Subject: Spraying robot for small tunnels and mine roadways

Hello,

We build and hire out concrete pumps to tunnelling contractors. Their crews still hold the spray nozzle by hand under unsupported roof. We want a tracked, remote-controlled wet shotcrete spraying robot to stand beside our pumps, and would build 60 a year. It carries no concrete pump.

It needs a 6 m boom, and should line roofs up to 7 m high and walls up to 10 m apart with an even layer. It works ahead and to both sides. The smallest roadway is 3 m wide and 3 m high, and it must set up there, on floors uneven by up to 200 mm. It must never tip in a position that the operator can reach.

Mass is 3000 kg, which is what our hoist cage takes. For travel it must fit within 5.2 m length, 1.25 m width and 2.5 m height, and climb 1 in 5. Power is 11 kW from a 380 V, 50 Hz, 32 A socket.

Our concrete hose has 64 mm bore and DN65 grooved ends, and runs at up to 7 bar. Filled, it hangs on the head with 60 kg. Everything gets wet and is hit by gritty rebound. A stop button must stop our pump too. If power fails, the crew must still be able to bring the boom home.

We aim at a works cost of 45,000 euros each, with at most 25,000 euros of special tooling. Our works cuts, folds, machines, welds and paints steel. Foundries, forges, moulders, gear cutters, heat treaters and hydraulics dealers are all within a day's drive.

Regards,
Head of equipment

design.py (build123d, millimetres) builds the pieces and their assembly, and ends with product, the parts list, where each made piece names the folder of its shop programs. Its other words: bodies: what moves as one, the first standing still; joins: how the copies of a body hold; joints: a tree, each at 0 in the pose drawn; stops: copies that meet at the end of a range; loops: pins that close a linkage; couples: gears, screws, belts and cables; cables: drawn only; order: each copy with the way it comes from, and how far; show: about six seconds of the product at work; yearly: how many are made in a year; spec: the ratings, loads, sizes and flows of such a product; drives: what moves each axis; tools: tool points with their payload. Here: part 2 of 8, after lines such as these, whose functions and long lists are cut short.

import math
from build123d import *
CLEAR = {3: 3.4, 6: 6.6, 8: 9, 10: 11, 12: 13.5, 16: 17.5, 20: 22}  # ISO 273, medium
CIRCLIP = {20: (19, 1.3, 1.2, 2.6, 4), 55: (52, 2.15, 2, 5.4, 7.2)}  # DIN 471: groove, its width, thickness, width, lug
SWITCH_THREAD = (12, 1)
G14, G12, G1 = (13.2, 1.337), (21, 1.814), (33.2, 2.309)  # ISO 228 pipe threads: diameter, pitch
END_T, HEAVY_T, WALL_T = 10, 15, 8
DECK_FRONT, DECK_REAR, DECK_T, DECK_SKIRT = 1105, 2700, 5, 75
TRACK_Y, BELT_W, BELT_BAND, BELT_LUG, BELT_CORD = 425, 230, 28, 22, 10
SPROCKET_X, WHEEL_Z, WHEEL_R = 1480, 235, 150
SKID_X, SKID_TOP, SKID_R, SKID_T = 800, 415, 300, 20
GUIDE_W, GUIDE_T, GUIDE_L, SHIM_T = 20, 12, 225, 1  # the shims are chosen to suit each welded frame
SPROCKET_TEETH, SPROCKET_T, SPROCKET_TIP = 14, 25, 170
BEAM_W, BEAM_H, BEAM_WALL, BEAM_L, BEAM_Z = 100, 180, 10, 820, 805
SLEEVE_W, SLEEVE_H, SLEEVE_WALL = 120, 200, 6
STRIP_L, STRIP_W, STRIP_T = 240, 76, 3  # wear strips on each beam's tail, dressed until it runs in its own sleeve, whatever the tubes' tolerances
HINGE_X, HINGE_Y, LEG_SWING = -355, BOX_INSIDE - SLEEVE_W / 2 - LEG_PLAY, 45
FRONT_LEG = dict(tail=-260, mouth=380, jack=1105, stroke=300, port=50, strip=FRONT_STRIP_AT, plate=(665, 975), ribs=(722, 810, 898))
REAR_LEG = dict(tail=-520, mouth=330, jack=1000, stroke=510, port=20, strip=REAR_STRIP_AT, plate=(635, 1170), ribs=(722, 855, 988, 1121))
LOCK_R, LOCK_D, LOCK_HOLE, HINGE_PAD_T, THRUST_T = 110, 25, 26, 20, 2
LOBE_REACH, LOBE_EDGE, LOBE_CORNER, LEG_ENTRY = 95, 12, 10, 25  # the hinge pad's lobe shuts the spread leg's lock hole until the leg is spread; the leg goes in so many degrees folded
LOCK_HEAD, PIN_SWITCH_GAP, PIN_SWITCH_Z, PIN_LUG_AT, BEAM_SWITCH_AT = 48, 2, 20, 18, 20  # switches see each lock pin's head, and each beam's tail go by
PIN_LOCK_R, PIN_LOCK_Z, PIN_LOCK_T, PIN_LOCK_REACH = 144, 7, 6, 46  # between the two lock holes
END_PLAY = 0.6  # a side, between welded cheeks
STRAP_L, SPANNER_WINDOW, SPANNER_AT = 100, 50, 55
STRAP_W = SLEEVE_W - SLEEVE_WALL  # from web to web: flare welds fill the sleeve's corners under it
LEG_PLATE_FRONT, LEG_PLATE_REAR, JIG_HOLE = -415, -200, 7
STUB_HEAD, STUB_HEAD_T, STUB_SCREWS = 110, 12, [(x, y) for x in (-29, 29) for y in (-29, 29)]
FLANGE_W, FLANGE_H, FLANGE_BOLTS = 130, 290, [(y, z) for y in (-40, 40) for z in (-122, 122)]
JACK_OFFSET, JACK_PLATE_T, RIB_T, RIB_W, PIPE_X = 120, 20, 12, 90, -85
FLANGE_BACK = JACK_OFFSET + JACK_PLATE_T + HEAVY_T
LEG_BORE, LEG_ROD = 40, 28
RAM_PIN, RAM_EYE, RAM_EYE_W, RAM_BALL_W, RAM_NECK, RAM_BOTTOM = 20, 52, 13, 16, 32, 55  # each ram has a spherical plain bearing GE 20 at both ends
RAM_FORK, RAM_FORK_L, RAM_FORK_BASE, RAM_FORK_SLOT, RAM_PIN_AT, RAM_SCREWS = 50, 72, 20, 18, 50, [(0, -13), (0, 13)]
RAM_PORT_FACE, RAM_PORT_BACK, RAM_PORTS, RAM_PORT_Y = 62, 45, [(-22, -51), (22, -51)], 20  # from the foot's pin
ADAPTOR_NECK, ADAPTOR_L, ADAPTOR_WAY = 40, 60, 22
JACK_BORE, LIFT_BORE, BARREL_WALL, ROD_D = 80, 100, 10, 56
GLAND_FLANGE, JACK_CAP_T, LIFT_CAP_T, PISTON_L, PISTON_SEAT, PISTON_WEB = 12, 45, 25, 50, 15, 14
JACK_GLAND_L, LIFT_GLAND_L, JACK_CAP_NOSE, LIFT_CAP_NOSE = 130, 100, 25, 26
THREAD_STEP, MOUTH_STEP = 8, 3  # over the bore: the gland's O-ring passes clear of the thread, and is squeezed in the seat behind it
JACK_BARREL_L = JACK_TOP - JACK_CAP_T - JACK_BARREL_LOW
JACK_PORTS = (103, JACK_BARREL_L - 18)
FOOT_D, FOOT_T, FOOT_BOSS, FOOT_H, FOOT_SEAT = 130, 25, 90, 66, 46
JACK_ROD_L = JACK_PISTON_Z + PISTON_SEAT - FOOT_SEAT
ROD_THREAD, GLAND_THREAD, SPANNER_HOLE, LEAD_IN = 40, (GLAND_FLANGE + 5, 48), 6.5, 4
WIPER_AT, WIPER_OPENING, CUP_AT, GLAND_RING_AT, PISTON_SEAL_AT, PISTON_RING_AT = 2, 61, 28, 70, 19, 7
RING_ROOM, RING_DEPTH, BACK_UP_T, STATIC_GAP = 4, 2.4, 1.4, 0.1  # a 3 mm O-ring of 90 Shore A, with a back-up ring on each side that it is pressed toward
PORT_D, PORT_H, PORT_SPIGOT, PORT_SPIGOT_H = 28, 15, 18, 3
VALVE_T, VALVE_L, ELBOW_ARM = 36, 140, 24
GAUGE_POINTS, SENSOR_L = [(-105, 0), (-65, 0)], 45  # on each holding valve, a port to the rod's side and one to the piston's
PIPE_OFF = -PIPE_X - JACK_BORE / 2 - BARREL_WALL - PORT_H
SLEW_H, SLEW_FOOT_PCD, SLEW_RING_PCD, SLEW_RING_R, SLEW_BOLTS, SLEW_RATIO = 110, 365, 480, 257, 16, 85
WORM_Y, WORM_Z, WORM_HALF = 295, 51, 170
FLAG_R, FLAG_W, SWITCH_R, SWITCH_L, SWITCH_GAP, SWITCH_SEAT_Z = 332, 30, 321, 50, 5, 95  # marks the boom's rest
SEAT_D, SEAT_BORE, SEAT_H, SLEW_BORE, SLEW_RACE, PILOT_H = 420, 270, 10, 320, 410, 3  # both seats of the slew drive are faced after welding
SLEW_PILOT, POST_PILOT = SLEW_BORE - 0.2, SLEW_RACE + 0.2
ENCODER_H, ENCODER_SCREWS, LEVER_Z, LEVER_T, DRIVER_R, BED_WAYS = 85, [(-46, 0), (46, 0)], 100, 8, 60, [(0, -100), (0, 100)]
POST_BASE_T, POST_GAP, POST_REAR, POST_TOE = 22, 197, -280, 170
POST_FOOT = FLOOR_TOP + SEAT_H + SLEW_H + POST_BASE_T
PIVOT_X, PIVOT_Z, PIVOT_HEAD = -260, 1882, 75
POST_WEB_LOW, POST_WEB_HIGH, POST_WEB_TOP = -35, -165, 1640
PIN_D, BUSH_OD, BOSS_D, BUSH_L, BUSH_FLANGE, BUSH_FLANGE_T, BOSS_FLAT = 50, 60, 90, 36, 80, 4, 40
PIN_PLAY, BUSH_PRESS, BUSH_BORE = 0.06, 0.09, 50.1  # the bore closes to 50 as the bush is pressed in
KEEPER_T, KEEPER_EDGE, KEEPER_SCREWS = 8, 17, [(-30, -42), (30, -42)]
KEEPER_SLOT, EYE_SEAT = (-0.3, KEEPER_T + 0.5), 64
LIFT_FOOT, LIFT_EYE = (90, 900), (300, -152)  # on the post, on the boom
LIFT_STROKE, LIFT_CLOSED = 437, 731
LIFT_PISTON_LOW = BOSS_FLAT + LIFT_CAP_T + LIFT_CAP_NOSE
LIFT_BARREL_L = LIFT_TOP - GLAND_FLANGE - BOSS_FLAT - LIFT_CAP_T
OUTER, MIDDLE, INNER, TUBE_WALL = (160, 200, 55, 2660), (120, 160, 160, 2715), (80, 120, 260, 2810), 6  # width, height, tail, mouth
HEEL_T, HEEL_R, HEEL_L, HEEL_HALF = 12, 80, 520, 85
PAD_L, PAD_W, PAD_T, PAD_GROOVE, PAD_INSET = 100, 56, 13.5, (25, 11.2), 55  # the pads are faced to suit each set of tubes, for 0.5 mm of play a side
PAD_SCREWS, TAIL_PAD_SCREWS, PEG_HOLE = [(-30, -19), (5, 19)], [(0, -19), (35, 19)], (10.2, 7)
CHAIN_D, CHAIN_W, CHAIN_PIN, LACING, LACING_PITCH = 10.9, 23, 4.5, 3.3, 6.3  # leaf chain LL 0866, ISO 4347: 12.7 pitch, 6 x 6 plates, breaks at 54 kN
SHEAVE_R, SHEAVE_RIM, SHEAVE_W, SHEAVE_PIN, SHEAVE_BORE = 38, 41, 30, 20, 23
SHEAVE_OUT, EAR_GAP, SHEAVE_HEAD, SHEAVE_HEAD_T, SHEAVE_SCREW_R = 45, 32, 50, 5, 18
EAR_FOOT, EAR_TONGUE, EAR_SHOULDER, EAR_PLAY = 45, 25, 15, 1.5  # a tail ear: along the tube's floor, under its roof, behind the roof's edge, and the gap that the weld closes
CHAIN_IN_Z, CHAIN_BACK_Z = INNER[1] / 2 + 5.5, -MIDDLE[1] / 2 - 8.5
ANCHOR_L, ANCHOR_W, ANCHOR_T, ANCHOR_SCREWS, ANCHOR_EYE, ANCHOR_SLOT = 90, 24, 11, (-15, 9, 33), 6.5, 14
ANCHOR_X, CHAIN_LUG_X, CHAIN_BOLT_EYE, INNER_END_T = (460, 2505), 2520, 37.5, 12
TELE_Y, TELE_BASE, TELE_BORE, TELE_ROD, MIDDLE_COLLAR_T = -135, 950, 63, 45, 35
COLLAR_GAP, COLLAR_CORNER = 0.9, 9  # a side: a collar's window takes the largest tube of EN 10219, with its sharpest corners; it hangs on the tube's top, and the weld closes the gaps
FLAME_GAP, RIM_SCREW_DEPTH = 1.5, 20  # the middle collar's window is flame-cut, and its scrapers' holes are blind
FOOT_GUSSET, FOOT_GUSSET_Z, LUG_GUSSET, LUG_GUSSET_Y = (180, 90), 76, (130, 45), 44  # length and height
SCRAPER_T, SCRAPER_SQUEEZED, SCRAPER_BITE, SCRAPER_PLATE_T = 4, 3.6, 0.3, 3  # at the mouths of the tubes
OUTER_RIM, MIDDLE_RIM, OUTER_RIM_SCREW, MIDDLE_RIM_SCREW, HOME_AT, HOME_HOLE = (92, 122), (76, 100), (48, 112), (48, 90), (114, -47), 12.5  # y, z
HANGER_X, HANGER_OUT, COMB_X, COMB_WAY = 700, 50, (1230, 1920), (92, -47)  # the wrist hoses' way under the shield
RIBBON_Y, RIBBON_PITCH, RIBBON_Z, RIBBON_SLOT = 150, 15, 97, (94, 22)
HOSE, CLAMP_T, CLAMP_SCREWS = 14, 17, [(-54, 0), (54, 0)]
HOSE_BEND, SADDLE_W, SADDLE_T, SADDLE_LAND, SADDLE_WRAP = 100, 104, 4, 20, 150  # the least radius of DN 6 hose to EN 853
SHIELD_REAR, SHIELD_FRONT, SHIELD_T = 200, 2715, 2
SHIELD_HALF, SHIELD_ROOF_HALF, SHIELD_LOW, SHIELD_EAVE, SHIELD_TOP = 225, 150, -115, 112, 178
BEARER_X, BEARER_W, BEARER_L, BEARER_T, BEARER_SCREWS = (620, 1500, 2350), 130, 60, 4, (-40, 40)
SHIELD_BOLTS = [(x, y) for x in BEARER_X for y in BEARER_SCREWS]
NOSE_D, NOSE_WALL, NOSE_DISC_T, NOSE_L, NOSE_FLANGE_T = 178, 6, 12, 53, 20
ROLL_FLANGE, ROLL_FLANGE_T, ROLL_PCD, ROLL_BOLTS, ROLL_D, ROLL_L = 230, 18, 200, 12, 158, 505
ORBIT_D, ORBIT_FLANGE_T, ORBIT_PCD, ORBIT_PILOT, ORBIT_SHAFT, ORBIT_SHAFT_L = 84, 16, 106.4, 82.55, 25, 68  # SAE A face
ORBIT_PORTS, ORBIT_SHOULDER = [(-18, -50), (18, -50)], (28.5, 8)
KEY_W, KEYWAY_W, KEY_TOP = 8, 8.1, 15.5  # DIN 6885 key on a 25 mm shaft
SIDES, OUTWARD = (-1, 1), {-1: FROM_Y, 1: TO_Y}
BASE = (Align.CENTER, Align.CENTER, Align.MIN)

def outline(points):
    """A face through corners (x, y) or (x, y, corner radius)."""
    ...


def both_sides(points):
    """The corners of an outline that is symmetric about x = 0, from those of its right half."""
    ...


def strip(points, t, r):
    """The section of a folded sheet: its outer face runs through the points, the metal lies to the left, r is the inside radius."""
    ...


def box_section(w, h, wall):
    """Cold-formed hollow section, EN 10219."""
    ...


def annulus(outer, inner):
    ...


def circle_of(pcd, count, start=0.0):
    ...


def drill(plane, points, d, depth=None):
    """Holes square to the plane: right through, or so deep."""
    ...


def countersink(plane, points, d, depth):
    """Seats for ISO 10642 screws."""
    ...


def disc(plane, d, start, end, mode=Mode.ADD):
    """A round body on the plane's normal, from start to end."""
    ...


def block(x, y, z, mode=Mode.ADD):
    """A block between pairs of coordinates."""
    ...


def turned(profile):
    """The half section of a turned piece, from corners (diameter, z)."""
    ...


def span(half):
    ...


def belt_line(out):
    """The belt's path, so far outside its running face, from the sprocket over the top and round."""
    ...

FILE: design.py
def make_belt():
    cord = belt_line(BELT_CORD)
    links = round(cord.length / (math.tau * (WHEEL_R + BELT_CORD) / SPROCKET_TEETH))
    link = lambda u: Location(cord.position_at(u), (0, 0, math.degrees(math.atan2(cord.tangent_at(u).Y, cord.tangent_at(u).X))))
    windows, cores = [link(k / links) for k in range(links)], [link((k + 0.5) / links) for k in range(links)]
    tread = BELT_CORD - BELT_BAND
    with BuildPart() as belt:
        with BuildSketch(Plane.XZ):
            add(Face(belt_line(BELT_BAND)))
            with Locations(*cores):
                add(outline([(-22, tread + 4), (-14, tread - BELT_LUG), (14, tread - BELT_LUG), (22, tread + 4)]))
            add(Face(belt_line(0)), mode=Mode.SUBTRACT)
        extrude(amount=BELT_W / 2, both=True)
        with BuildSketch(Plane.XZ.offset(21), Plane.XZ.offset(-35)):
            with Locations(*cores):
                add(outline([(-16, BELT_CORD - 4), (16, BELT_CORD - 4), (0, BELT_CORD + 22)]))  # guide horns
        extrude(amount=14)
        with BuildSketch(Plane.XZ):
            with Locations(*windows):
                Rectangle(40, 28)  # pockets for the sprocket's teeth
        extrude(amount=15, both=True, mode=Mode.SUBTRACT)
        block((0, SPROCKET_X), span(BELT_W), (-BELT_LUG, 0), Mode.SUBTRACT)  # the lugs flatten on the floor
    return belt.part


# ---------------------------------------------------------------- Legs
def low_ports(leg):
    return [(leg["port"], s * RAM_PORT_Y) for s in SIDES]


def beam_switch_x(leg):
    """From the sleeve's tail: the beam uncovers this place only when it is right out."""
    return leg["jack"] - FLANGE_BACK - BEAM_L - BEAM_SWITCH_AT - leg["tail"]


def sleeve(leg):
    with BuildPart() as tube:
        extrude(Plane.YZ * box_section(SLEEVE_W, SLEEVE_H, SLEEVE_WALL), leg["mouth"] - leg["tail"])
        drill(Plane.XY.offset(-SLEEVE_H / 2), low_ports(leg), ADAPTOR_WAY, 2 * SLEEVE_WALL)  # the ram's adaptors
        drill(Plane.XY.offset(SLEEVE_H / 2), [(beam_switch_x(leg), 0)], SWITCH_THREAD[0], 2 * SLEEVE_WALL)
    return tube.part


def make_front_sleeve():
    return sleeve(FRONT_LEG)


def make_rear_sleeve():
    return sleeve(REAR_LEG)


def make_sleeve_end():
    with BuildPart() as end:
        with BuildSketch(Plane.YZ):
            RectangleRounded(SLEEVE_W - 6, SLEEVE_H - 6, 10)
        extrude(amount=END_T)
        drill(Plane.YZ, RAM_SCREWS, CLEAR[12])
    return end.part


def make_mouth_strap():
    with BuildPart() as strap:  # the loaded beam bears up against the sleeve at its mouth, and down at the beam's tail
        with BuildSketch():
            RectangleRounded(STRAP_L, STRAP_W, 8)
        extrude(amount=HEAVY_T)
    return strap.part


def make_hinge_pad():
    root, tip = (Vector(-along, LOBE_EDGE).rotate(Axis.Z, -LEG_SWING) for along in (60, LOBE_REACH))
    with BuildPart() as pad:
        with BuildSketch():
            add(outline([(-LOCK_R - 32, -40, 20), (70, -55, 20), (70, 55, 20), (root.X, root.Y, 20), (tip.X, tip.Y, LOBE_CORNER), (-100, tip.Y, 20), (-LOCK_R - 32, 35, 20)]))
        extrude(amount=HINGE_PAD_T)
        drill(Plane.XY, [(0, 0)], BUSH_OD)
        drill(Plane.XY, [(-LOCK_R, 0)], LOCK_HOLE)
    return pad.part


def bush_profile(length, flange_t):
    fit = BUSH_OD + BUSH_PRESS
    return [(BUSH_BORE, 0.5 - length), (BUSH_BORE + 1, -length), (fit - 2, -length), (fit, 2 - length), (fit, 0), (BUSH_FLANGE, 0), (BUSH_FLANGE, flange_t), (BUSH_BORE + 1, flange_t), (BUSH_BORE, flange_t - 0.5)]


def make_leg_bush():
    with BuildPart() as bush:
        revolve(turned(bush_profile(HINGE_PAD_T - 0.5, THRUST_T)), Axis.Z)
    return bush.part


STUB_L = HEAVY_T + SHIM_T + THRUST_T + HINGE_PAD_T - 1
STUB_PROFILE = [(0, -STUB_L), (PIN_D - 3, -STUB_L), (PIN_D - PIN_PLAY, 2 - STUB_L), (PIN_D - PIN_PLAY, 0), (STUB_HEAD, 0), (STUB_HEAD, STUB_HEAD_T - 1), (STUB_HEAD - 2, STUB_HEAD_T), (0, STUB_HEAD_T)]


def make_stub_pin():
    with BuildPart() as pin:
        revolve(turned(STUB_PROFILE), Axis.Z)
        drill(Plane.XY, STUB_SCREWS, CLEAR[12])
        drill(Plane.XY, [(0, 0)], 5.5)  # grease comes out at the pin's end, and back through the bush
        drill(Plane.XY.offset(STUB_HEAD_T), [(0, 0)], 10, 8)
    return pin.part


LOCK_PIN_PROFILE = [(0, -STUB_L), (LOCK_D - 4, -STUB_L), (LOCK_D, 3 - STUB_L), (LOCK_D, 0), (36, 0), (36, 6), (26, 6), (26, 16), (LOCK_HEAD, 16), (LOCK_HEAD, 23), (LOCK_HEAD - 2, 24), (0, 24)]


def make_lock_pin():
    with BuildPart() as pin:
        revolve(turned(LOCK_PIN_PROFILE), Axis.Z)
    return pin.part


def make_switch_lug():
    with BuildPart() as lug:
        with BuildSketch(Plane.XZ):
            add(outline(both_sides([(16, 0), (16, PIN_SWITCH_Z + 16, 8)])))
        extrude(amount=WALL_T / 2, both=True)
        drill(Plane.XZ, [(0, PIN_SWITCH_Z)], SWITCH_THREAD[0])
    return lug.part


def make_pin_lock():
    with BuildPart() as lock:
        revolve(turned([(0, -12), (8, -12), (8, 0), (30, 0), (30, PIN_LOCK_Z), (14, PIN_LOCK_Z), (14, 24), (20, 24), (20, 28), (0, 28)]), Axis.Z)
    return lock.part


def make_pin_lock_arm():
    with BuildPart() as arm:  # lies over the lock pin's collar, and clicks round by quarter turns
        with BuildSketch(Plane.XY.offset(PIN_LOCK_Z)):
            add(outline([(0, -9), (PIN_LOCK_REACH, -7, 3), (PIN_LOCK_REACH, 7, 3), (0, 9)]))
        extrude(amount=PIN_LOCK_T)
        disc(Plane.XY, 32, PIN_LOCK_Z, 24)
        drill(Plane.XY, [(0, 0)], 14.1)
    return arm.part


def make_leg_beam():
    with BuildPart() as beam:
        extrude(Plane.YZ * box_section(BEAM_W, BEAM_H, BEAM_WALL), BEAM_L)
        drill(Plane.XY.offset(-BEAM_H / 2), [(BEAM_L - SPANNER_AT, 0)], SPANNER_WINDOW, 2 * BEAM_WALL)  # a spanner holds the ram's fork from below
    return beam.part


def make_beam_strip():
    with BuildPart() as wear_strip:
        with BuildSketch():
            RectangleRounded(STRIP_L, STRIP_W, 10)
        extrude(amount=STRIP_T)
    return wear_strip.part


def make_beam_flange():
    with BuildPart() as flange:
        with BuildSketch(Plane.YZ):
            RectangleRounded(FLANGE_W, FLANGE_H, 10)
        extrude(amount=HEAVY_T)
        drill(Plane.YZ, FLANGE_BOLTS, CLEAR[16])
        drill(Plane.YZ, RAM_SCREWS, CLEAR[12])
    return flange.part


def jack_plate(leg):
    low, high = (z - BEAM_Z for z in leg["plate"])
    with BuildPart() as plate:
        with BuildSketch(Plane.YZ):
            with Locations((0, (low + high) / 2)):
                RectangleRounded(FLANGE_W, high - low, 10)
            SlotCenterToCenter(math.dist(*RAM_SCREWS), 24, rotation=90, mode=Mode.SUBTRACT)  # room for the heads of the fork's screws
        extrude(amount=JACK_PLATE_T)
        drill(Plane.YZ, FLANGE_BOLTS, 16)
    return plate.part


def make_front_jack_plate():
    return jack_plate(FRONT_LEG)


def make_rear_jack_plate():
    return jack_plate(REAR_LEG)


def make_jack_rib():
    with BuildPart() as rib:
        with BuildSketch():
            add(outline([(-JACK_OFFSET, -RIB_W / 2 - 8), (-20, -RIB_W / 2 - 8), (-20, RIB_W / 2 + 8), (-JACK_OFFSET, RIB_W / 2 + 8)]))
            Circle(JACK_BORE / 2 + BARREL_WALL, mode=Mode.SUBTRACT)
        extrude(amount=RIB_T)
        drill(Plane.XY, [(PIPE_X, 0)], 22)  # the pipe to the rod's side
    return rib.part


def ram_eye(x, neck, rod):
    """An eye at x, on a neck that runs so far along the ram."""
    plane = Plane.XZ.shift_origin((x, 0, 0))
    disc(plane, RAM_EYE, *span(RAM_EYE_W / 2))
    disc(plane, RAM_PIN + 5, *span(RAM_BALL_W / 2))
    block((x, x + neck), span(RAM_EYE_W / 2), span(0.4 * rod))
    drill(plane, [(0, 0)], RAM_PIN)


def ram_barrel(bore, rod, stroke, back, plane, ports):
    """A bought cylinder about the pin of its foot. Both ports are in a block that reaches so far back under the eye."""
    gland_at = RAM_BOTTOM + stroke + 40
    with BuildPart() as barrel:
        disc(Plane.YZ, bore + 10, RAM_NECK, gland_at + 55)
        ram_eye(0, RAM_NECK, rod)
        block((RAM_NECK, RAM_BOTTOM), span(20), (-RAM_PORT_FACE, 0))
        block((-back, RAM_BOTTOM), span(35), (-RAM_PORT_FACE, 22 - RAM_PORT_FACE))
        disc(Plane.YZ, bore, RAM_BOTTOM, gland_at, Mode.SUBTRACT)
        disc(Plane.YZ, rod + 0.1, gland_at, gland_at + 55, Mode.SUBTRACT)
        drill(plane, ports, G14[0], 14)
    return barrel.part


def ram_ports(leg):
    return [(x - RAM_PIN_AT, y) for x, y in low_ports(leg)]


def leg_ram_barrel(leg):
    return ram_barrel(LEG_BORE, LEG_ROD, leg["stroke"], RAM_PIN_AT - leg["port"] + 15, Plane.XY.offset(-RAM_PORT_FACE), ram_ports(leg))


def ram_rod(bore, rod, closed):
    with BuildPart() as piston:
        disc(Plane.YZ, bore - 0.1, RAM_BOTTOM, RAM_BOTTOM + 40)
        disc(Plane.YZ, rod, RAM_BOTTOM + 40, closed - RAM_NECK)
        ram_eye(closed, -RAM_NECK, rod)
    return piston.part


def leg_ram_rod(leg):
    return ram_rod(LEG_BORE, LEG_ROD, leg["jack"] - FLANGE_BACK - leg["stroke"] - leg["tail"] - 2 * RAM_PIN_AT)


def make_ram_fork():
    with BuildPart() as fork:
        block((0, RAM_FORK_L), span(RAM_FORK / 2), span(RAM_FORK / 2))
        with BuildSketch():
            with Locations((RAM_FORK_L, 0)):
                SlotOverall(2 * (RAM_FORK_L - RAM_FORK_BASE), RAM_FORK_SLOT)
        extrude(amount=RAM_FORK / 2, both=True, mode=Mode.SUBTRACT)
        drill(Plane.XZ, [(RAM_PIN_AT, 0)], RAM_PIN)
        drill(Plane.YZ, RAM_SCREWS, 12, RAM_FORK_BASE + 5)
    return fork.part


def circlip_groove(shaft, d, z):
    """Corners of a turned profile, rising from z."""
    floor, width = CIRCLIP[shaft][:2]
    return [(d, z), (floor, z), (floor, z + width), (d, z + width)]


RAM_PIN_GRIP, RAM_PIN_L = RAM_FORK + 0.5, RAM_FORK + 6
RAM_PIN_PROFILE = [(0, -4), (RAM_PIN + 4, -4), (RAM_PIN + 6, -3), (RAM_PIN + 6, 0), (RAM_PIN - PIN_PLAY, 0), *circlip_groove(RAM_PIN, RAM_PIN - PIN_PLAY, RAM_PIN_GRIP),
                   (RAM_PIN - PIN_PLAY, RAM_PIN_L - 2), (RAM_PIN - 2, RAM_PIN_L), (0, RAM_PIN_L)]


def make_ram_pin():
    with BuildPart() as pin:
        revolve(turned(RAM_PIN_PROFILE), Axis.Z)
    return pin.part


def make_port_adaptor():
    with BuildPart() as adaptor:  # its hexagon and the hose's nut stand outside the wall that hides the port
        with BuildSketch(Plane.XY.offset(ADAPTOR_NECK)):
            RegularPolygon(9.5, 6, major_radius=False)
        extrude(amount=9)
        revolve(turned([(0, -12), (G14[0], -12), (G14[0], 0), (18, 0), (18, ADAPTOR_NECK + 9), (G14[0], ADAPTOR_NECK + 9), (G14[0], ADAPTOR_L), (0, ADAPTOR_L)]), Axis.Z)
        drill(Plane.XY, [(0, 0)], 6)
    return adaptor.part


# ---------------------------------------------------------------- Jacks and lift cylinder
def barrel_profile(bore, length, gland_length, end):
    """The gland's end is at 0 or at 1. Its thread and its seat, in which the port lies, are cut in one chucking, and a ramp leads the seals into the bore."""
    outer, thread, seat, threaded, seated = bore + 2 * BARREL_WALL, bore + THREAD_STEP, bore + MOUTH_STEP, GLAND_THREAD[1] - GLAND_FLANGE + 5, gland_length - GLAND_FLANGE
    corners = [(thread, 0), (outer, 0), (outer, length), (bore, length), (bore, seated + 6), (seat, seated), (seat, threaded + 6), (thread - 2, threaded + 2), (thread - 2, threaded), (thread, threaded)]
    return [(d, length - z if end else z) for d, z in corners]


def barrel(bore, length, gland_length, ports, end):
    with BuildPart() as tube:
        revolve(turned(barrel_profile(bore, length, gland_length, end)), Axis.Z)
        drill(Plane.YZ.offset(-bore / 2 - BARREL_WALL), [(0, z) for z in ports], PORT_SPIGOT + 0.5, 2 * BARREL_WALL)
    return tube.part


LIFT_PORTS = (17, LIFT_BARREL_L - 78)


def make_jack_barrel():
    return barrel(JACK_BORE, JACK_BARREL_L, JACK_GLAND_L, JACK_PORTS, 0)


def make_lift_barrel():
    return barrel(LIFT_BORE, LIFT_BARREL_L, LIFT_GLAND_L, LIFT_PORTS, 1)


def cap_profile(bore, nose, t):
    """The shoulder is bevelled for a weld through the barrel's wall."""
    outer = bore + 2 * BARREL_WALL + 2
    return [(0, -nose), (58, -nose), (60, 1 - nose), (60, -6), (bore - 1.3, -6), (bore - 0.3, -5.5), (bore - 0.3, 0), (bore + 5, 0), (outer, 7), (outer, t - 2), (outer - 4, t), (0, t)]


def make_jack_cap():
    with BuildPart() as cap:
        revolve(turned(cap_profile(JACK_BORE, JACK_CAP_NOSE, JACK_CAP_T)), Axis.Z)
    return cap.part


def make_lift_cap():
    with BuildPart() as cap:
        revolve(turned(cap_profile(LIFT_BORE, LIFT_CAP_NOSE, LIFT_CAP_T)), Axis.Z)
    return cap.part


def gland_profile(bore, length):
    outer, thread, pilot, guide = bore + 2 * BARREL_WALL, bore + THREAD_STEP, bore + MOUTH_STEP - STATIC_GAP, ROD_D + 0.2
    floor, low, high = bore + MOUTH_STEP - 2 * RING_DEPTH, GLAND_RING_AT - RING_ROOM / 2 - BACK_UP_T, GLAND_RING_AT + RING_ROOM / 2
    outside = [(outer - 2, 0), (outer, 1), (outer, GLAND_FLANGE), (thread - 4, GLAND_FLANGE), (thread - 4, GLAND_THREAD[0]), (thread, GLAND_THREAD[0]), (thread, GLAND_THREAD[1]), (pilot, GLAND_THREAD[1] + 3),
               (pilot, low), (floor, low), (floor, high), (pilot, high), (pilot, 77), (pilot - 2, 79), (70, 79), (70, length)]
    inside = [(guide + 2, length), (guide, length - 1), (guide, CUP_AT + 11), (71, CUP_AT + 11), (71, CUP_AT), (guide, CUP_AT), (guide, WIPER_AT + 5), (64, WIPER_AT + 5), (64, WIPER_AT),
              (WIPER_OPENING, WIPER_AT), (WIPER_OPENING, 0.5), (WIPER_OPENING + 1, 0)]  # the wiper's lip stands out through this opening
    return outside + inside


def gland(bore, length):
    with BuildPart() as guide:
        revolve(turned(gland_profile(bore, length)), Axis.Z)
        drill(Plane.XY, circle_of(bore + 2, 2), SPANNER_HOLE, 7)  # for a pin spanner
    return guide.part


def make_jack_gland():
    return gland(JACK_BORE, JACK_GLAND_L)


def make_lift_gland():
    return gland(LIFT_BORE, LIFT_GLAND_L)


def piston_profile(bore):
    outer, seat, web, floor = bore - 0.3, ROD_D + STATIC_GAP, PISTON_SEAT + PISTON_WEB, ROD_D + 2 * RING_DEPTH
    low, high = (PISTON_RING_AT + s * (RING_ROOM / 2 + BACK_UP_T) for s in SIDES)
    return [(seat, 0), (outer - 2, 0), (outer, 1), (outer, PISTON_SEAL_AT), (bore - 14, PISTON_SEAL_AT), (bore - 14, PISTON_SEAL_AT + 12), (outer, PISTON_SEAL_AT + 12), (outer, PISTON_L - 1), (outer - 2, PISTON_L),
            (33, PISTON_L), (33, web), (CLEAR[20], web), (CLEAR[20], PISTON_SEAT), (seat, PISTON_SEAT), (seat, high), (floor, high), (floor, low), (seat, low)]


def make_jack_piston():
    with BuildPart() as piston:
        revolve(turned(piston_profile(JACK_BORE)), Axis.Z)
    return piston.part


def make_lift_piston():
    with BuildPart() as piston:
        revolve(turned(piston_profile(LIFT_BORE)), Axis.Z)
    return piston.part


def rod_profile(length):
    return [(0, 0), (ROD_D - 3, 0), (ROD_D, LEAD_IN), (ROD_D, length - LEAD_IN), (ROD_D - 3, length), (0, length)]


def make_jack_rod():
    with BuildPart() as rod:
        revolve(turned(rod_profile(JACK_ROD_L)), Axis.Z)
        for z in (0, JACK_ROD_L):
            drill(Plane.XY.offset(z), [(0, 0)], 20, ROD_THREAD)
    return rod.part


LIFT_ROD_L = LIFT_CLOSED - BOSS_FLAT - LIFT_PISTON_LOW - PISTON_L + PISTON_SEAT


def make_lift_rod():
    with BuildPart() as rod:
        revolve(turned(rod_profile(LIFT_ROD_L)), Axis.Z)
        drill(Plane.XY, [(0, 0)], 20, ROD_THREAD)
    return rod.part


FOOT_PROFILE = [(33, 0), (FOOT_D - 4, 0), (FOOT_D, 2), (FOOT_D, FOOT_T - 4), (FOOT_BOSS, FOOT_T + 6), (FOOT_BOSS, FOOT_H - 6), (FOOT_BOSS - 12, FOOT_H), (ROD_D + 2, FOOT_H), (ROD_D + 0.2, FOOT_H - 1),
                (ROD_D + 0.2, FOOT_SEAT), (CLEAR[20], FOOT_SEAT), (CLEAR[20], FOOT_SEAT - PISTON_WEB), (33, FOOT_SEAT - PISTON_WEB)]


def make_foot():
    with BuildPart() as foot:  # screwed fast to the rod, without a ball seat
        revolve(turned(FOOT_PROFILE), Axis.Z)
    return foot.part


def port_profile(thread, d, spigot):
    return [(thread, -PORT_SPIGOT_H), (spigot, -PORT_SPIGOT_H), (spigot, 0), (d, 0), (d, PORT_H - 1), (d - 2, PORT_H), (thread, PORT_H)]


PORT_PROFILE, SOCKET_PROFILE = port_profile(G14[0], PORT_D, PORT_SPIGOT), port_profile(G1[0], 52, 42)


def make_port_boss():
    with BuildPart() as boss:  # ISO 228 G 1/4
        revolve(turned(PORT_PROFILE), Axis.Z)
    return boss.part


def make_holding_valve():
    with BuildPart() as valve:
        block((-VALVE_L, 22), span(28), (0, VALVE_T))
        for x in (-60, -110):
            with Locations(Plane.XZ), Locations((x, VALVE_T / 2)):
                Cylinder(13, 80)  # check cartridges
        drill(Plane.XY, [(0, 0)], G14[0] + 0.3)
        drill(Plane.XY.offset(VALVE_T), GAUGE_POINTS, G14[0], 13)
    return valve.part


def make_pressure_sensor():
    with BuildPart() as sensor:
        with BuildSketch():
            RegularPolygon(11, 6, major_radius=False)
        extrude(amount=10)
        revolve(turned([(0, -12), (G14[0], -12), (G14[0], 10), (21, 10), (21, SENSOR_L - 10), (12, SENSOR_L - 8), (12, SENSOR_L), (0, SENSOR_L)]), Axis.Z)
    return sensor.part


def make_banjo_bolt():
    with BuildPart() as bolt:
        with BuildSketch():
            RegularPolygon(9.5, 6, major_radius=False)
        extrude(amount=7)
        disc(Plane.XY, G14[0], -VALVE_T - 12, 0)
        disc(Plane.XY, 6, -VALVE_T - 12, -10, Mode.SUBTRACT)
        drill(Plane.XZ, [(0, -VALVE_T / 2)], 4)
    return bolt.part


def make_pipe_elbow():
    with BuildPart() as elbow:
        with BuildSketch():
            RegularPolygon(9.5, 6, major_radius=False)
        extrude(amount=8)
        disc(Plane.XY, G14[0], -9, 0)
        disc(Plane.XY, 17, 8, PIPE_OFF + 9)
        disc(Plane.YZ.shift_origin((0, 0, PIPE_OFF)), 16, 0, ELBOW_ARM)
    return elbow.part


def plain_ring(inner, outer, width):
    with BuildPart() as ring:
        extrude(annulus(outer, inner), width)
    return ring.part


def make_rod_seal():
    with BuildPart() as cup:
        revolve(turned([(57, 0), (70, 0), (70.6, 4), (71.9, 8.2), (70.6, 10), (66.5, 10), (63.5, 5.5), (60.5, 10), (56.4, 10), (ROD_D - 0.9, 8.2), (56.6, 4)]), Axis.Z)
    return cup.part


def piston_seal(bore):
    with BuildPart() as ring:
        revolve(turned([(bore - 14, 1.5), (bore - 10, 0), (bore - 3, 0), (bore - 2, 3), (bore + 1.8, 4.5), (bore + 1.8, 7.3), (bore - 2, 8.8), (bore - 3, 11.8), (bore - 10, 11.8), (bore - 14, 10.3)]), Axis.Z)
    return ring.part


def make_rod_wiper():
    with BuildPart() as wiper:
        revolve(turned([(ROD_D - 1, -WIPER_AT - 1), (ROD_D + 1, -WIPER_AT - 1), (WIPER_OPENING - 0.6, 0), (64, 0), (64, 5), (58, 5), (58, 0.5), (ROD_D - 1, -WIPER_AT)]), Axis.Z)
    return wiper.part


def o_ring(bore, cord):
    with BuildPart() as ring:
        Torus((bore + cord) / 2, cord / 2)
    return ring.part


def back_up_ring(inner):
    return plain_ring(inner, inner + 2 * RING_DEPTH, BACK_UP_T)


# ---------------------------------------------------------------- Slew drive and post
def make_slew_housing():
    along = Plane((0, WORM_Y, WORM_Z), z_dir=(1, 0, 0))
    with BuildPart() as housing:
        disc(Plane.XY, 2 * SLEW_RING_R + 30, 0, 80)
        disc(along, 100, -WORM_HALF, WORM_HALF)
        block((WORM_HALF - 24, WORM_HALF), (WORM_Y - 68, WORM_Y + 68), (1, 2 * WORM_Z - 1))
        disc(Plane.XY, 2 * SLEW_RING_R + 1, 14, SLEW_H, Mode.SUBTRACT)
        disc(Plane.XY, SLEW_RACE, 0, SLEW_H - 8)
        with Locations((0, 0, 58)):
            Torus(205, 12)  # the ball race
        disc(along, 76, 14 - WORM_HALF, WORM_HALF - 90, Mode.SUBTRACT)
        disc(along, 50.2, WORM_HALF - 90, WORM_HALF, Mode.SUBTRACT)
        disc(along, ORBIT_PILOT + 0.1, WORM_HALF - 7, WORM_HALF, Mode.SUBTRACT)
        drill(Plane.XY, [(0, 0)], SLEW_BORE)
        drill(Plane.XY, circle_of(SLEW_FOOT_PCD, SLEW_BOLTS), 16, 32)
        drill(Plane.YZ.offset(WORM_HALF), [(WORM_Y + s * ORBIT_PCD / 2, WORM_Z) for s in SIDES], 12, 24)
    return housing.part


def make_slew_ring():
    with BuildPart() as ring:
        extrude(Plane.XY.offset(15) * annulus(2 * SLEW_RING_R, SLEW_RACE + 0.4), SLEW_H - 15)
        with Locations((0, 0, 58)):
            Torus(205, 12.1, mode=Mode.SUBTRACT)
        drill(Plane.XY.offset(SLEW_H), circle_of(SLEW_RING_PCD, SLEW_BOLTS, 180 / SLEW_BOLTS), 16, 32)
    return ring.part


def make_slew_worm():
    with BuildPart() as worm:
        disc(Plane.XY, 75, 90.2 - WORM_HALF, WORM_HALF - 14.2)
        disc(Plane.XY, 50, 8 - WORM_HALF, 91 - WORM_HALF)
        disc(Plane.XY, ORBIT_SHAFT, -WORM_HALF, ORBIT_SHAFT_L + 2 - WORM_HALF, Mode.SUBTRACT)
        block(span(KEY_W / 2), (0, KEY_TOP + 0.3), (-WORM_HALF, ORBIT_SHAFT_L - WORM_HALF), Mode.SUBTRACT)
    return worm.part


def orbital_motor(length, bolts):
    """The flange's face lies on z = 0; two bolts for an oval flange, four for a round one."""
    with BuildPart() as motor:
        with BuildSketch():
            if bolts == 4:
                Circle(68)
            else:
                SlotOverall(132, 92, rotation=90)
        extrude(amount=-ORBIT_FLANGE_T)
        disc(Plane.XY, ORBIT_PILOT, 0, 6)
        disc(Plane.XY, ORBIT_D, -length, 0)
        disc(Plane.XY, ORBIT_SHOULDER[0] + 0.1, -length + 20, 6, Mode.SUBTRACT)
        disc(Plane.XY, 56, -length + 20, -length + 45, Mode.SUBTRACT)
        drill(Plane.XY, circle_of(ORBIT_PCD, bolts, 90), CLEAR[10 if bolts == 4 else 12])
        if bolts == 4:
            block(span(30), (-ORBIT_D / 2, 4 - ORBIT_D / 2 + 10), (-75, -32), Mode.SUBTRACT)
            drill(Plane.XZ.offset(ORBIT_D / 2 - 14), ORBIT_PORTS, G14[0], 13)
    return motor.part


def orbital_shaft(length):
    with BuildPart() as shaft:
        disc(Plane.XY, ORBIT_SHAFT - 0.02, -length + 21, ORBIT_SHAFT_L)
        disc(Plane.XY, ORBIT_SHOULDER[0], -length + 21, ORBIT_SHOULDER[1])
        disc(Plane.XY, 55, -length + 20.2, -length + 44.8)  # the gerotor
        block(span(KEY_W / 2 - 0.02), (0, KEY_TOP), (20, ORBIT_SHAFT_L - 6))
        drill(Plane.XY.offset(ORBIT_SHAFT_L), [(0, 0)], 8, 20)
    return shaft.part


def make_switch_bracket():
    with BuildPart() as bracket:
        with BuildSketch(Plane.XZ):
            add(strip([(35, 0), (35, SWITCH_SEAT_Z), (-18, SWITCH_SEAT_Z)], DECK_T, 6))
        extrude(amount=20, both=True)
        drill(Plane.XY, [(0, 0)], 12.5)
    return bracket.part


def make_proximity_switch():
    with BuildPart() as switch:
        disc(Plane.XY, 12, -SWITCH_L, 0)
    return switch.part


def make_slew_encoder():
    with BuildPart() as encoder:  # stands in the slew drive's bore
        with BuildSketch():
            SlotOverall(116, 50)
        extrude(amount=8)
        disc(Plane.XY, 70, 0, ENCODER_H)
        disc(Plane.XY, 12.1, 20, ENCODER_H, Mode.SUBTRACT)
        disc(Plane.XY, 50.2, 20, 60, Mode.SUBTRACT)
        drill(Plane.XY, ENCODER_SCREWS, CLEAR[8])
    return encoder.part


def make_encoder_shaft():
    with BuildPart() as shaft:  # a screw in the post's base leads its slotted lever
        with BuildSketch(Plane.XY.offset(LEVER_Z)):
            with Locations((0, DRIVER_R / 2)):
                SlotCenterToCenter(DRIVER_R + 10, 22, rotation=90)
            with Locations((0, DRIVER_R)):
                SlotCenterToCenter(8, 8.1, rotation=90, mode=Mode.SUBTRACT)
        extrude(amount=LEVER_T)
        disc(Plane.XY, 12, 21, LEVER_Z)
        disc(Plane.XY, 50, 20.1, 59.9)  # code disc and cam gear
    return shaft.part


def make_post_base():
    with BuildPart() as base:
        with BuildSketch():
            Circle(SLEW_RING_R + 5)
            with Locations((POST_REAR / 2 - 2, 0)):
                RectangleRounded(4 - POST_REAR, POST_GAP + 2 * HEAVY_T + 20, 12)
            with Locations((FLAG_R - 50, 0)):
                RectangleRounded(100, FLAG_W, 6)  # stands over the slew switch when the boom is over its rest
        extrude(amount=POST_BASE_T)
        disc(Plane.XY, POST_PILOT, -PILOT_H, 0)
        drill(Plane.XY, [(60, 0)], 120)
        drill(Plane.XY, circle_of(SLEW_RING_PCD, SLEW_BOLTS, 180 / SLEW_BOLTS), CLEAR[16])
        drill(Plane.XY, [(0, DRIVER_R)], 8)
        drill(Plane.XY, circle_of(330, 4, 60), JIG_HOLE)  # held here while it is faced
    return base.part


def make_post_cheek():
    pivot, foot = (PIVOT_X, PIVOT_Z - POST_FOOT), (LIFT_FOOT[0], LIFT_FOOT[1] - POST_FOOT)
    crown = pivot[1] + PIVOT_HEAD
    with BuildPart() as cheek:
        with BuildSketch(Plane.XZ):
            add(outline([(POST_REAR, 0), (POST_TOE, 0), (POST_TOE, foot[1] + 75, 70), (-10, foot[1] + 100, 60), (-80, 500, 200), (pivot[0] + PIVOT_HEAD, crown, 70),
                         (pivot[0] - PIVOT_HEAD, crown, 70), (pivot[0] - PIVOT_HEAD, pivot[1] - 60, 80), (POST_REAR, pivot[1] - 170, 80)]))
        extrude(amount=HEAVY_T / 2, both=True)
        drill(Plane.XZ, [pivot, foot], PIN_D)
        drill(Plane.XZ, [(p[0] + x, p[1] + z) for p in (pivot, foot) for x, z in KEEPER_SCREWS], 10)
    return cheek.part


POST_WEB_LEAN = math.degrees(math.atan2(POST_WEB_HIGH - POST_WEB_LOW, POST_WEB_TOP - POST_FOOT))


def make_post_front():
    with BuildPart() as web:
        with BuildSketch(Plane.YZ):
            Rectangle(POST_GAP, POST_WEB_TOP - POST_FOOT, align=(Align.CENTER, Align.MIN))
        extrude(amount=WALL_T)
    return web.part

def make_post_back():
    with BuildPart() as web:
        with BuildSketch(Plane.YZ):
            Rectangle(POST_GAP, POST_WEB_TOP + 40 - POST_FOOT, align=(Align.CENTER, Align.MIN))
            with Locations((0, 90)):
                SlotOverall(130, 80, mode=Mode.SUBTRACT)  # hand hole and drain
        extrude(amount=WALL_T)
    return web.part


def boss_profile(gap):
    half = gap / 2 - BUSH_FLANGE_T - END_PLAY
    return [(BUSH_OD + 2, -half), (BOSS_D - 2, -half), (BOSS_D, 1 - half), (BOSS_D, half - 1), (BOSS_D - 2, half), (BUSH_OD + 2, half), (BUSH_OD, half - 1), (BUSH_OD, 1 - half)]


def make_pivot_boss():
    with BuildPart() as boss:
        revolve(turned(boss_profile(POST_GAP)), Axis.Z)
    return boss.part


def eye(gap):
    with BuildPart() as boss:
        revolve(turned(boss_profile(gap)), Axis.Z)
        block((BOSS_FLAT, BOSS_D), span(BOSS_D / 2), span(EYE_SEAT), Mode.SUBTRACT)  # the seat for the weld
    return boss.part


def make_foot_eye():
    return eye(POST_GAP)


def make_rod_eye():
    return eye(OUTER[0])


def make_pivot_bush():
    with BuildPart() as bush:
        revolve(turned(bush_profile(BUSH_L, BUSH_FLANGE_T)), Axis.Z)
    return bush.part


POST_OUTSIDE, HEEL_OUTSIDE = POST_GAP + 2 * HEAVY_T, OUTER[0] + 2 * HEEL_T
PIN_HEAD, GREASE_DEPTH = 20, 85


def pin_profile(over):
    d, end = PIN_D - PIN_PLAY, -over - 5
    return [(0, end), (d - 4, end), (d, end + 3), (d, PIN_HEAD - 1), (d - 2, PIN_HEAD), (0, PIN_HEAD)]


def main_pin(over):
    """z = 0 is the outer face of the cheek that carries the keeper."""
    with BuildPart() as pin:
        revolve(turned(pin_profile(over)), Axis.Z)
        block(span(PIN_D / 2), (-PIN_D, -KEEPER_EDGE), KEEPER_SLOT, Mode.SUBTRACT)
        drill(Plane.XY.offset(PIN_HEAD), [(0, 0)], 9, GREASE_DEPTH)
        drill(Plane.XY.offset(PIN_HEAD), [(0, 0)], 10, 10)
        drill(Plane.XZ, [(0, PIN_HEAD - GREASE_DEPTH + 5)], 5.5)
    return pin.part


def make_post_pin():
    return main_pin(POST_OUTSIDE)


def make_rod_pin():
    return main_pin(HEEL_OUTSIDE)


def make_keeper():
    with BuildPart() as keeper:
        with BuildSketch():
            with Locations((0, -KEEPER_EDGE - 0.2 - 21)):
                RectangleRounded(92, 42, 6)
        extrude(amount=KEEPER_T)
        drill(Plane.XY, KEEPER_SCREWS, CLEAR[10])
    return keeper.part


def make_grease_nipple():
    with BuildPart() as nipple:
        with BuildSketch():
            RegularPolygon(5.5, 6, major_radius=False)
        extrude(amount=4)
        revolve(turned([(0, -6), (10, -6), (10, 1), (4.5, 4), (4.5, 7), (6.5, 9), (4, 11), (0, 11)]), Axis.Z)
    return nipple.part


# ---------------------------------------------------------------- Boom
def tube_faces(tube):
    """The outer faces of a boom tube, with x along the boom and z outward: top, one side, bottom, the other."""
    return [Plane(Rot(a, 0, 0) * Pos(0, 0, tube[1 - k % 2] / 2)) for k, a in enumerate((0, 90, 180, 270))]


def boom_tube(tube, mouth_pads, tail_pads, anchor=False):
    w, h, tail, mouth = tube
    with BuildPart() as stage:  # its origin is the pivot, with the boom closed
        extrude(Plane.YZ.offset(tail) * box_section(w, h, TUBE_WALL), mouth - tail)
        for face in tube_faces(tube):
            if mouth_pads:
                countersink(face, [(mouth - PAD_INSET + x, y) for x, y in PAD_SCREWS], 6, 2 * TUBE_WALL)
            if tail_pads:
                drill(face, [(tail + PAD_INSET + x, y) for x, y in TAIL_PAD_SCREWS], 6, 2 * TUBE_WALL)
        if anchor:
            drill(tube_faces(tube)[2], [(ANCHOR_X[1] + x, 0) for x in ANCHOR_SCREWS], CLEAR[8], 2 * TUBE_WALL)
    return stage.part


def make_outer_tube():
    return boom_tube(OUTER, True, False, anchor=True)


def make_middle_tube():
    return boom_tube(MIDDLE, True, True)


def make_inner_tube():
    return boom_tube(INNER, False, True)


def make_heel_plate():
    x, z = LIFT_EYE
    with BuildPart() as plate:
        with BuildSketch(Plane.XZ):
            add(outline([(-HEEL_R, -HEEL_HALF, HEEL_R), (x - 110, -HEEL_HALF, 40), (x - 40, z - 55, 45), (x + 45, z - 55, 45), (x + 130, -HEEL_HALF, 60), (HEEL_L, -HEEL_HALF + 30, 20), (HEEL_L, HEEL_HALF, 30), (-HEEL_R, HEEL_HALF, HEEL_R)]))
        extrude(amount=HEEL_T / 2, both=True)
        drill(Plane.XZ, [(0, 0)], BOSS_D + 0.1)
        drill(Plane.XZ, [LIFT_EYE], PIN_D)
        drill(Plane.XZ, [(x + u, z - v) for u, v in KEEPER_SCREWS], 10)
    return plate.part


def wear_pad():
    with BuildPart() as pad:
        Box(PAD_L, PAD_W, PAD_T, align=BASE)
        block(span(PAD_L), span(PAD_GROOVE[0] / 2), (PAD_T - PAD_GROOVE[1], PAD_T), Mode.SUBTRACT)  # the chain's way
    return pad.part


def make_mouth_pad():
    with BuildPart() as pad:
        add(wear_pad())
        drill(Plane.XY, [(x, -y) for x, y in PAD_SCREWS], 6)
    return pad.part


def make_tail_pad():
    with BuildPart() as pad:
        add(wear_pad())
        drill(Plane.XY, TAIL_PAD_SCREWS, *PEG_HOLE)  # it sits on two screw heads, and the next tube shuts it in
    return pad.part


def rim_screws(screw, sides=SIDES):
    return [(s * screw[0], end * screw[1]) for s in sides for end in SIDES]


def collar_window(tube, gap):
    with BuildSketch() as window:
        with Locations((0, -gap)):
            RectangleRounded(tube[0] + 2 * gap, tube[1] + 2 * gap, COLLAR_CORNER)
    return window.sketch


def make_outer_collar():
    (y, z), (home_y, home_z) = OUTER_RIM, HOME_AT
    with BuildPart() as collar:  # stiffens the mouth, and carries its scrapers and the home switch
        with BuildSketch(Plane.YZ):
            add(outline([(y + 6, -z, 14), (y + 6, home_z - 40, 10), (home_y + 18, home_z - 16, 10), (home_y + 18, home_z + 16, 10), (y + 6, home_z + 40, 10), (y + 6, z, 14), (-y - 6, z, 14), (-y - 6, -z, 14)]))
            add(collar_window(OUTER, COLLAR_GAP), mode=Mode.SUBTRACT)
        extrude(amount=HEAVY_T)
        drill(Plane.YZ, rim_screws(OUTER_RIM_SCREW), 6)
        drill(Plane.YZ, [HOME_AT], HOME_HOLE)
    return collar.part


def make_middle_collar():
    y, z = OUTER_RIM
    with BuildPart() as collar:  # takes the cylinder's push round the tube's mouth to the sheave's ears
        with BuildSketch(Plane.YZ):
            add(outline([(y, -z, 14), (HOME_AT[0] + 18, HOME_AT[1] - 22, 10), (HOME_AT[0] + 18, HOME_AT[1] + 22, 10), (y, z, 14), (-y, z, 14), (TELE_Y - 30, 36, 14), (TELE_Y - 30, -36, 14), (-y, -z, 14)]))
            add(collar_window(MIDDLE, FLAME_GAP), mode=Mode.SUBTRACT)
        extrude(amount=MIDDLE_COLLAR_T)
        drill(Plane.YZ, [(TELE_Y + y, z) for y, z in RAM_SCREWS], CLEAR[12])
        drill(Plane.YZ.offset(MIDDLE_COLLAR_T), rim_screws(MIDDLE_RIM_SCREW), 6, RIM_SCREW_DEPTH)
    return collar.part


def mouth_half(tube, rim, screw, gap, t):
    """One side of a frame round a sliding tube, with so much of a gap to it. At the inner tube it leaves room for the chain and its sheave."""
    with BuildPart() as half:
        with BuildSketch(Plane.YZ):
            add(outline([(0.5, -rim[1]), (rim[0], -rim[1], 14), (rim[0], rim[1], 14), (0.5, rim[1])]))
            RectangleRounded(tube[0] + 2 * gap, tube[1] + 2 * gap, 2 * TUBE_WALL + gap, mode=Mode.SUBTRACT)
            if tube == INNER:
                add(outline([(0, 0), (CHAIN_W / 2 + 1, 0), (CHAIN_W / 2 + 1, MIDDLE[1] / 2 - 1), (EAR_GAP / 2 + WALL_T + 8, MIDDLE[1] / 2 - 1), (EAR_GAP / 2 + WALL_T + 8, rim[1]), (0, rim[1])]), mode=Mode.SUBTRACT)
        extrude(amount=t / 2, both=True)
        drill(Plane.YZ, rim_screws(screw, [1]), CLEAR[6])
    return half.part


def make_outer_scraper():
    return mouth_half(MIDDLE, OUTER_RIM, OUTER_RIM_SCREW, -SCRAPER_BITE, SCRAPER_T)


def make_outer_scraper_plate():
    return mouth_half(MIDDLE, OUTER_RIM, OUTER_RIM_SCREW, 4, SCRAPER_PLATE_T)


def make_middle_scraper():
    return mouth_half(INNER, MIDDLE_RIM, MIDDLE_RIM_SCREW, -SCRAPER_BITE, SCRAPER_T)


def make_middle_scraper_plate():
    return mouth_half(INNER, MIDDLE_RIM, MIDDLE_RIM_SCREW, 4, SCRAPER_PLATE_T)


def make_head_ear():
    low, hook = (z - CHAIN_IN_Z - SHEAVE_R for z in (MIDDLE[1] / 2 + 1, OUTER_RIM[1]))
    with BuildPart() as ear:  # its origin is the sheave's pin
        with BuildSketch(Plane.XZ):
            add(outline([(-SHEAVE_OUT, low), (24, low, 18), (24, 26, 20), (-SHEAVE_OUT - MIDDLE_COLLAR_T, 26, 4), (-SHEAVE_OUT - MIDDLE_COLLAR_T, hook), (-SHEAVE_OUT, hook)]))
        extrude(amount=WALL_T / 2, both=True)
        drill(Plane.XZ, [(0, 0)], SHEAVE_PIN)
        drill(Plane.XZ, [(-SHEAVE_SCREW_R, 0)], 6)
    return ear.part


def make_tail_ear():
    low = TUBE_WALL - MIDDLE[1] / 2 - CHAIN_BACK_Z - SHEAVE_R
    top = low + MIDDLE[1] - TUBE_WALL
    under = top - TUBE_WALL - EAR_PLAY
    with BuildPart() as ear:  # bridges the middle tube's tail, so that floor and roof take the chain's pull edgewise
        with BuildSketch(Plane.XZ):
            add(outline([(-24, low, 18), (SHEAVE_OUT + EAR_FOOT, low), (SHEAVE_OUT + EAR_TONGUE, under), (SHEAVE_OUT, under), (SHEAVE_OUT, top), (SHEAVE_OUT - EAR_SHOULDER, top, 6), (-24, 24, 20)]))
        extrude(amount=WALL_T / 2, both=True)
        drill(Plane.XZ, [(0, 0)], SHEAVE_PIN)
        drill(Plane.XZ, [(SHEAVE_SCREW_R, 0)], 6)
    return ear.part


SHEAVE_HALF = [(2 * SHEAVE_R - CHAIN_D, CHAIN_W / 2), (2 * SHEAVE_RIM, CHAIN_W / 2), (2 * SHEAVE_RIM, SHEAVE_W / 2), (SHEAVE_BORE, SHEAVE_W / 2)]
SHEAVE_PROFILE = [*((d, -z) for d, z in reversed(SHEAVE_HALF)), *SHEAVE_HALF]
SHEAVE_PIN_L = EAR_GAP + 2 * WALL_T + 3
SHEAVE_PIN_PROFILE = [(0, -SHEAVE_PIN_L), (SHEAVE_PIN - 2, -SHEAVE_PIN_L), (SHEAVE_PIN - PIN_PLAY, 2 - SHEAVE_PIN_L), (SHEAVE_PIN - PIN_PLAY, 0), (SHEAVE_HEAD, 0), (SHEAVE_HEAD, SHEAVE_HEAD_T - 1),
                      (SHEAVE_HEAD - 2, SHEAVE_HEAD_T), (0, SHEAVE_HEAD_T)]


def make_sheave():
    with BuildPart() as sheave:
        revolve(turned(SHEAVE_PROFILE), Axis.Z)
    return sheave.part


def make_sheave_pin():
    with BuildPart() as pin:
        revolve(turned(SHEAVE_PIN_PROFILE), Axis.Z)
        drill(Plane.XY, [(-SHEAVE_SCREW_R, 0)], CLEAR[6])
    return pin.part


LACING_Y = (-LACING_PITCH, 0, LACING_PITCH)


def make_chain_anchor():
    with BuildPart() as anchor:  # a clevis: the three pairs of plates of the chain's last inner link lie in its slots
        Box(ANCHOR_L, ANCHOR_W, ANCHOR_T, align=BASE)
        drill(Plane.XY, [(x, 0) for x in ANCHOR_SCREWS], 8)
        drill(Plane.XZ, [(ANCHOR_EYE - ANCHOR_L / 2, ANCHOR_T / 2)], CHAIN_PIN)  # the chain's end pin
        with Locations(*[((ANCHOR_SLOT - ANCHOR_L) / 2, y) for y in LACING_Y]):
            Box(ANCHOR_SLOT, LACING, ANCHOR_T, align=BASE, mode=Mode.SUBTRACT)
    return anchor.part


def make_chain_lug():
    height = CHAIN_IN_Z + 2 * SHEAVE_R - OUTER[1] / 2
    with BuildPart() as lug:
        with BuildSketch(Plane.YZ):
            add(outline(both_sides([(66, 0), (52, height + 20, 16)])))
        extrude(amount=HEAVY_T)
        drill(Plane.YZ, [(0, height)], CLEAR[12])
    return lug.part


def gusset(length, height):
    with BuildPart() as plate:  # its square corner is the origin, and it runs toward -x
        with BuildSketch():
            add(outline([(0, 0), (0, height), (-10, height), (-length, 8), (-length, 0)]))
        extrude(amount=END_T / 2, both=True)
    return plate.part


def make_lug_gusset():
    return gusset(*LUG_GUSSET)


def make_foot_gusset():
    return gusset(*FOOT_GUSSET)


def make_inner_end():
    with BuildPart() as end:
        with BuildSketch(Plane.YZ):
            RectangleRounded(INNER[0] - 6, INNER[1] - 6, 9)
        extrude(amount=INNER_END_T)
        drill(Plane.YZ, [(0, CHAIN_BACK_Z + 2 * SHEAVE_R)], 12)
    return end.part


def make_chain_bolt():
    end = CHAIN_BOLT_EYE + ANCHOR_EYE
    with BuildPart() as bolt:
        disc(Plane.XY, 12, -45, 20)
        block(span(6), span(ANCHOR_W / 2), (20, end))
        drill(Plane.XZ, [(0, CHAIN_BOLT_EYE)], CHAIN_PIN)
        for y in LACING_Y:
            block(span(6), (y - LACING / 2, y + LACING / 2), (end - ANCHOR_SLOT, end), Mode.SUBTRACT)
    return bolt.part


def make_cylinder_foot():
    side = -OUTER[0] / 2 - TELE_Y
    with BuildPart() as foot:
        with BuildSketch(Plane.YZ):
            add(outline([(side, -88), (side, 88), (-50, 88, 8), (-50, -88, 8)]))
        extrude(amount=SKID_T)
        drill(Plane.YZ, RAM_SCREWS, CLEAR[12])
        drill(Plane.YZ, RAM_PORTS, ADAPTOR_WAY)
    return foot.part


def make_hose_hanger():
    with BuildPart() as hanger:  # the eye's edge is rounded off, and the loom is sleeved where it passes
        with BuildSketch(Plane.YZ):
            add(outline([(-HANGER_OUT, -65), (-HANGER_OUT, 65), (52, 52, 30), (52, -52, 30)]))
        extrude(amount=WALL_T)
        drill(Plane.YZ, [(0, 0)], 78)
    return hanger.part


def make_hose_comb():
    low, top = COMB_WAY[1] - 20, RIBBON_Z + 20
    with BuildPart() as comb:
        with BuildSketch(Plane.YZ):
            add(outline([(OUTER[0] / 2, low, 4), (COMB_WAY[0] + 18, low, 12), (RIBBON_Y + 64, RIBBON_Z - 30, 12), (RIBBON_Y + 64, top, 20), (OUTER[0] / 2, top, 4)]))
            with Locations((RIBBON_Y, RIBBON_Z)):
                RectangleRounded(*RIBBON_SLOT, 7, mode=Mode.SUBTRACT)
        extrude(amount=WALL_T)
        drill(Plane.YZ, [(RIBBON_Y + y, RIBBON_Z) for y, _ in CLAMP_SCREWS], 6)
        drill(Plane.YZ, [COMB_WAY], 12)  # the home switch's cable
    return comb.part


def make_hose_saddle():
    r, wrap = HOSE_BEND - HOSE / 2, math.radians(SADDLE_WRAP)
    reach = SADDLE_LAND + r * math.tan(wrap / 2)
    with BuildPart() as saddle:  # the hanging hoses lie on it at any height of the boom
        with BuildSketch(Plane.XZ):
            add(strip([(reach * (1 + math.cos(wrap)), -reach * math.sin(wrap)), (reach, 0), (0, 0)], SADDLE_T, r - SADDLE_T))
        extrude(amount=SADDLE_W / 2, both=True)
    return saddle.part


def make_hose_clamp():
    with BuildPart() as clamp:
        with BuildSketch():
            RectangleRounded(122, 28, 6)
        extrude(amount=CLAMP_T)
        drill(Plane.XY, [(RIBBON_PITCH * (k - 2.5), 0) for k in range(6)], HOSE)
        drill(Plane.XY, CLAMP_SCREWS, CLEAR[6])
    return clamp.part


def make_shield_bearer():
    height = SHIELD_TOP - SHIELD_T - OUTER[1] / 2
    with BuildPart() as bearer:
        with BuildSketch(Plane.YZ):
            add(strip([(BEARER_W / 2, 0), (BEARER_W / 2, height), (-BEARER_W / 2, height), (-BEARER_W / 2, 0)], BEARER_T, 5))
        extrude(amount=BEARER_L / 2, both=True)
        drill(Plane.XY, [(0, y) for y in BEARER_SCREWS], CLEAR[8])
    return bearer.part


def make_shield():
    with BuildPart() as shield:
        with BuildSketch(Plane.YZ):
            add(strip(both_sides([(SHIELD_HALF, SHIELD_LOW), (SHIELD_HALF, SHIELD_EAVE), (SHIELD_ROOF_HALF, SHIELD_TOP)]), SHIELD_T, 4))
        extrude(amount=SHIELD_FRONT - SHIELD_REAR)
        drill(Plane.XY, [(x - SHIELD_REAR, y) for x, y in SHIELD_BOLTS], CLEAR[8])
    return shield.part


def make_nose_disc():
    with BuildPart() as plate:
        Cylinder(NOSE_D / 2 + 2, NOSE_DISC_T, align=BASE)
        drill(Plane.XY, [(0, 0)], 30)  # vent
    return plate.part


def make_nose_tube():
    with BuildPart() as tube:
        extrude(annulus(NOSE_D, NOSE_D - 2 * NOSE_WALL), NOSE_L)
    return tube.part


def make_nose_flange():
    with BuildPart() as flange:
        extrude(annulus(ROLL_FLANGE, 140.5), NOSE_FLANGE_T)
        drill(Plane.XY, circle_of(ROLL_PCD, ROLL_BOLTS, 15), 12)
    return flange.part
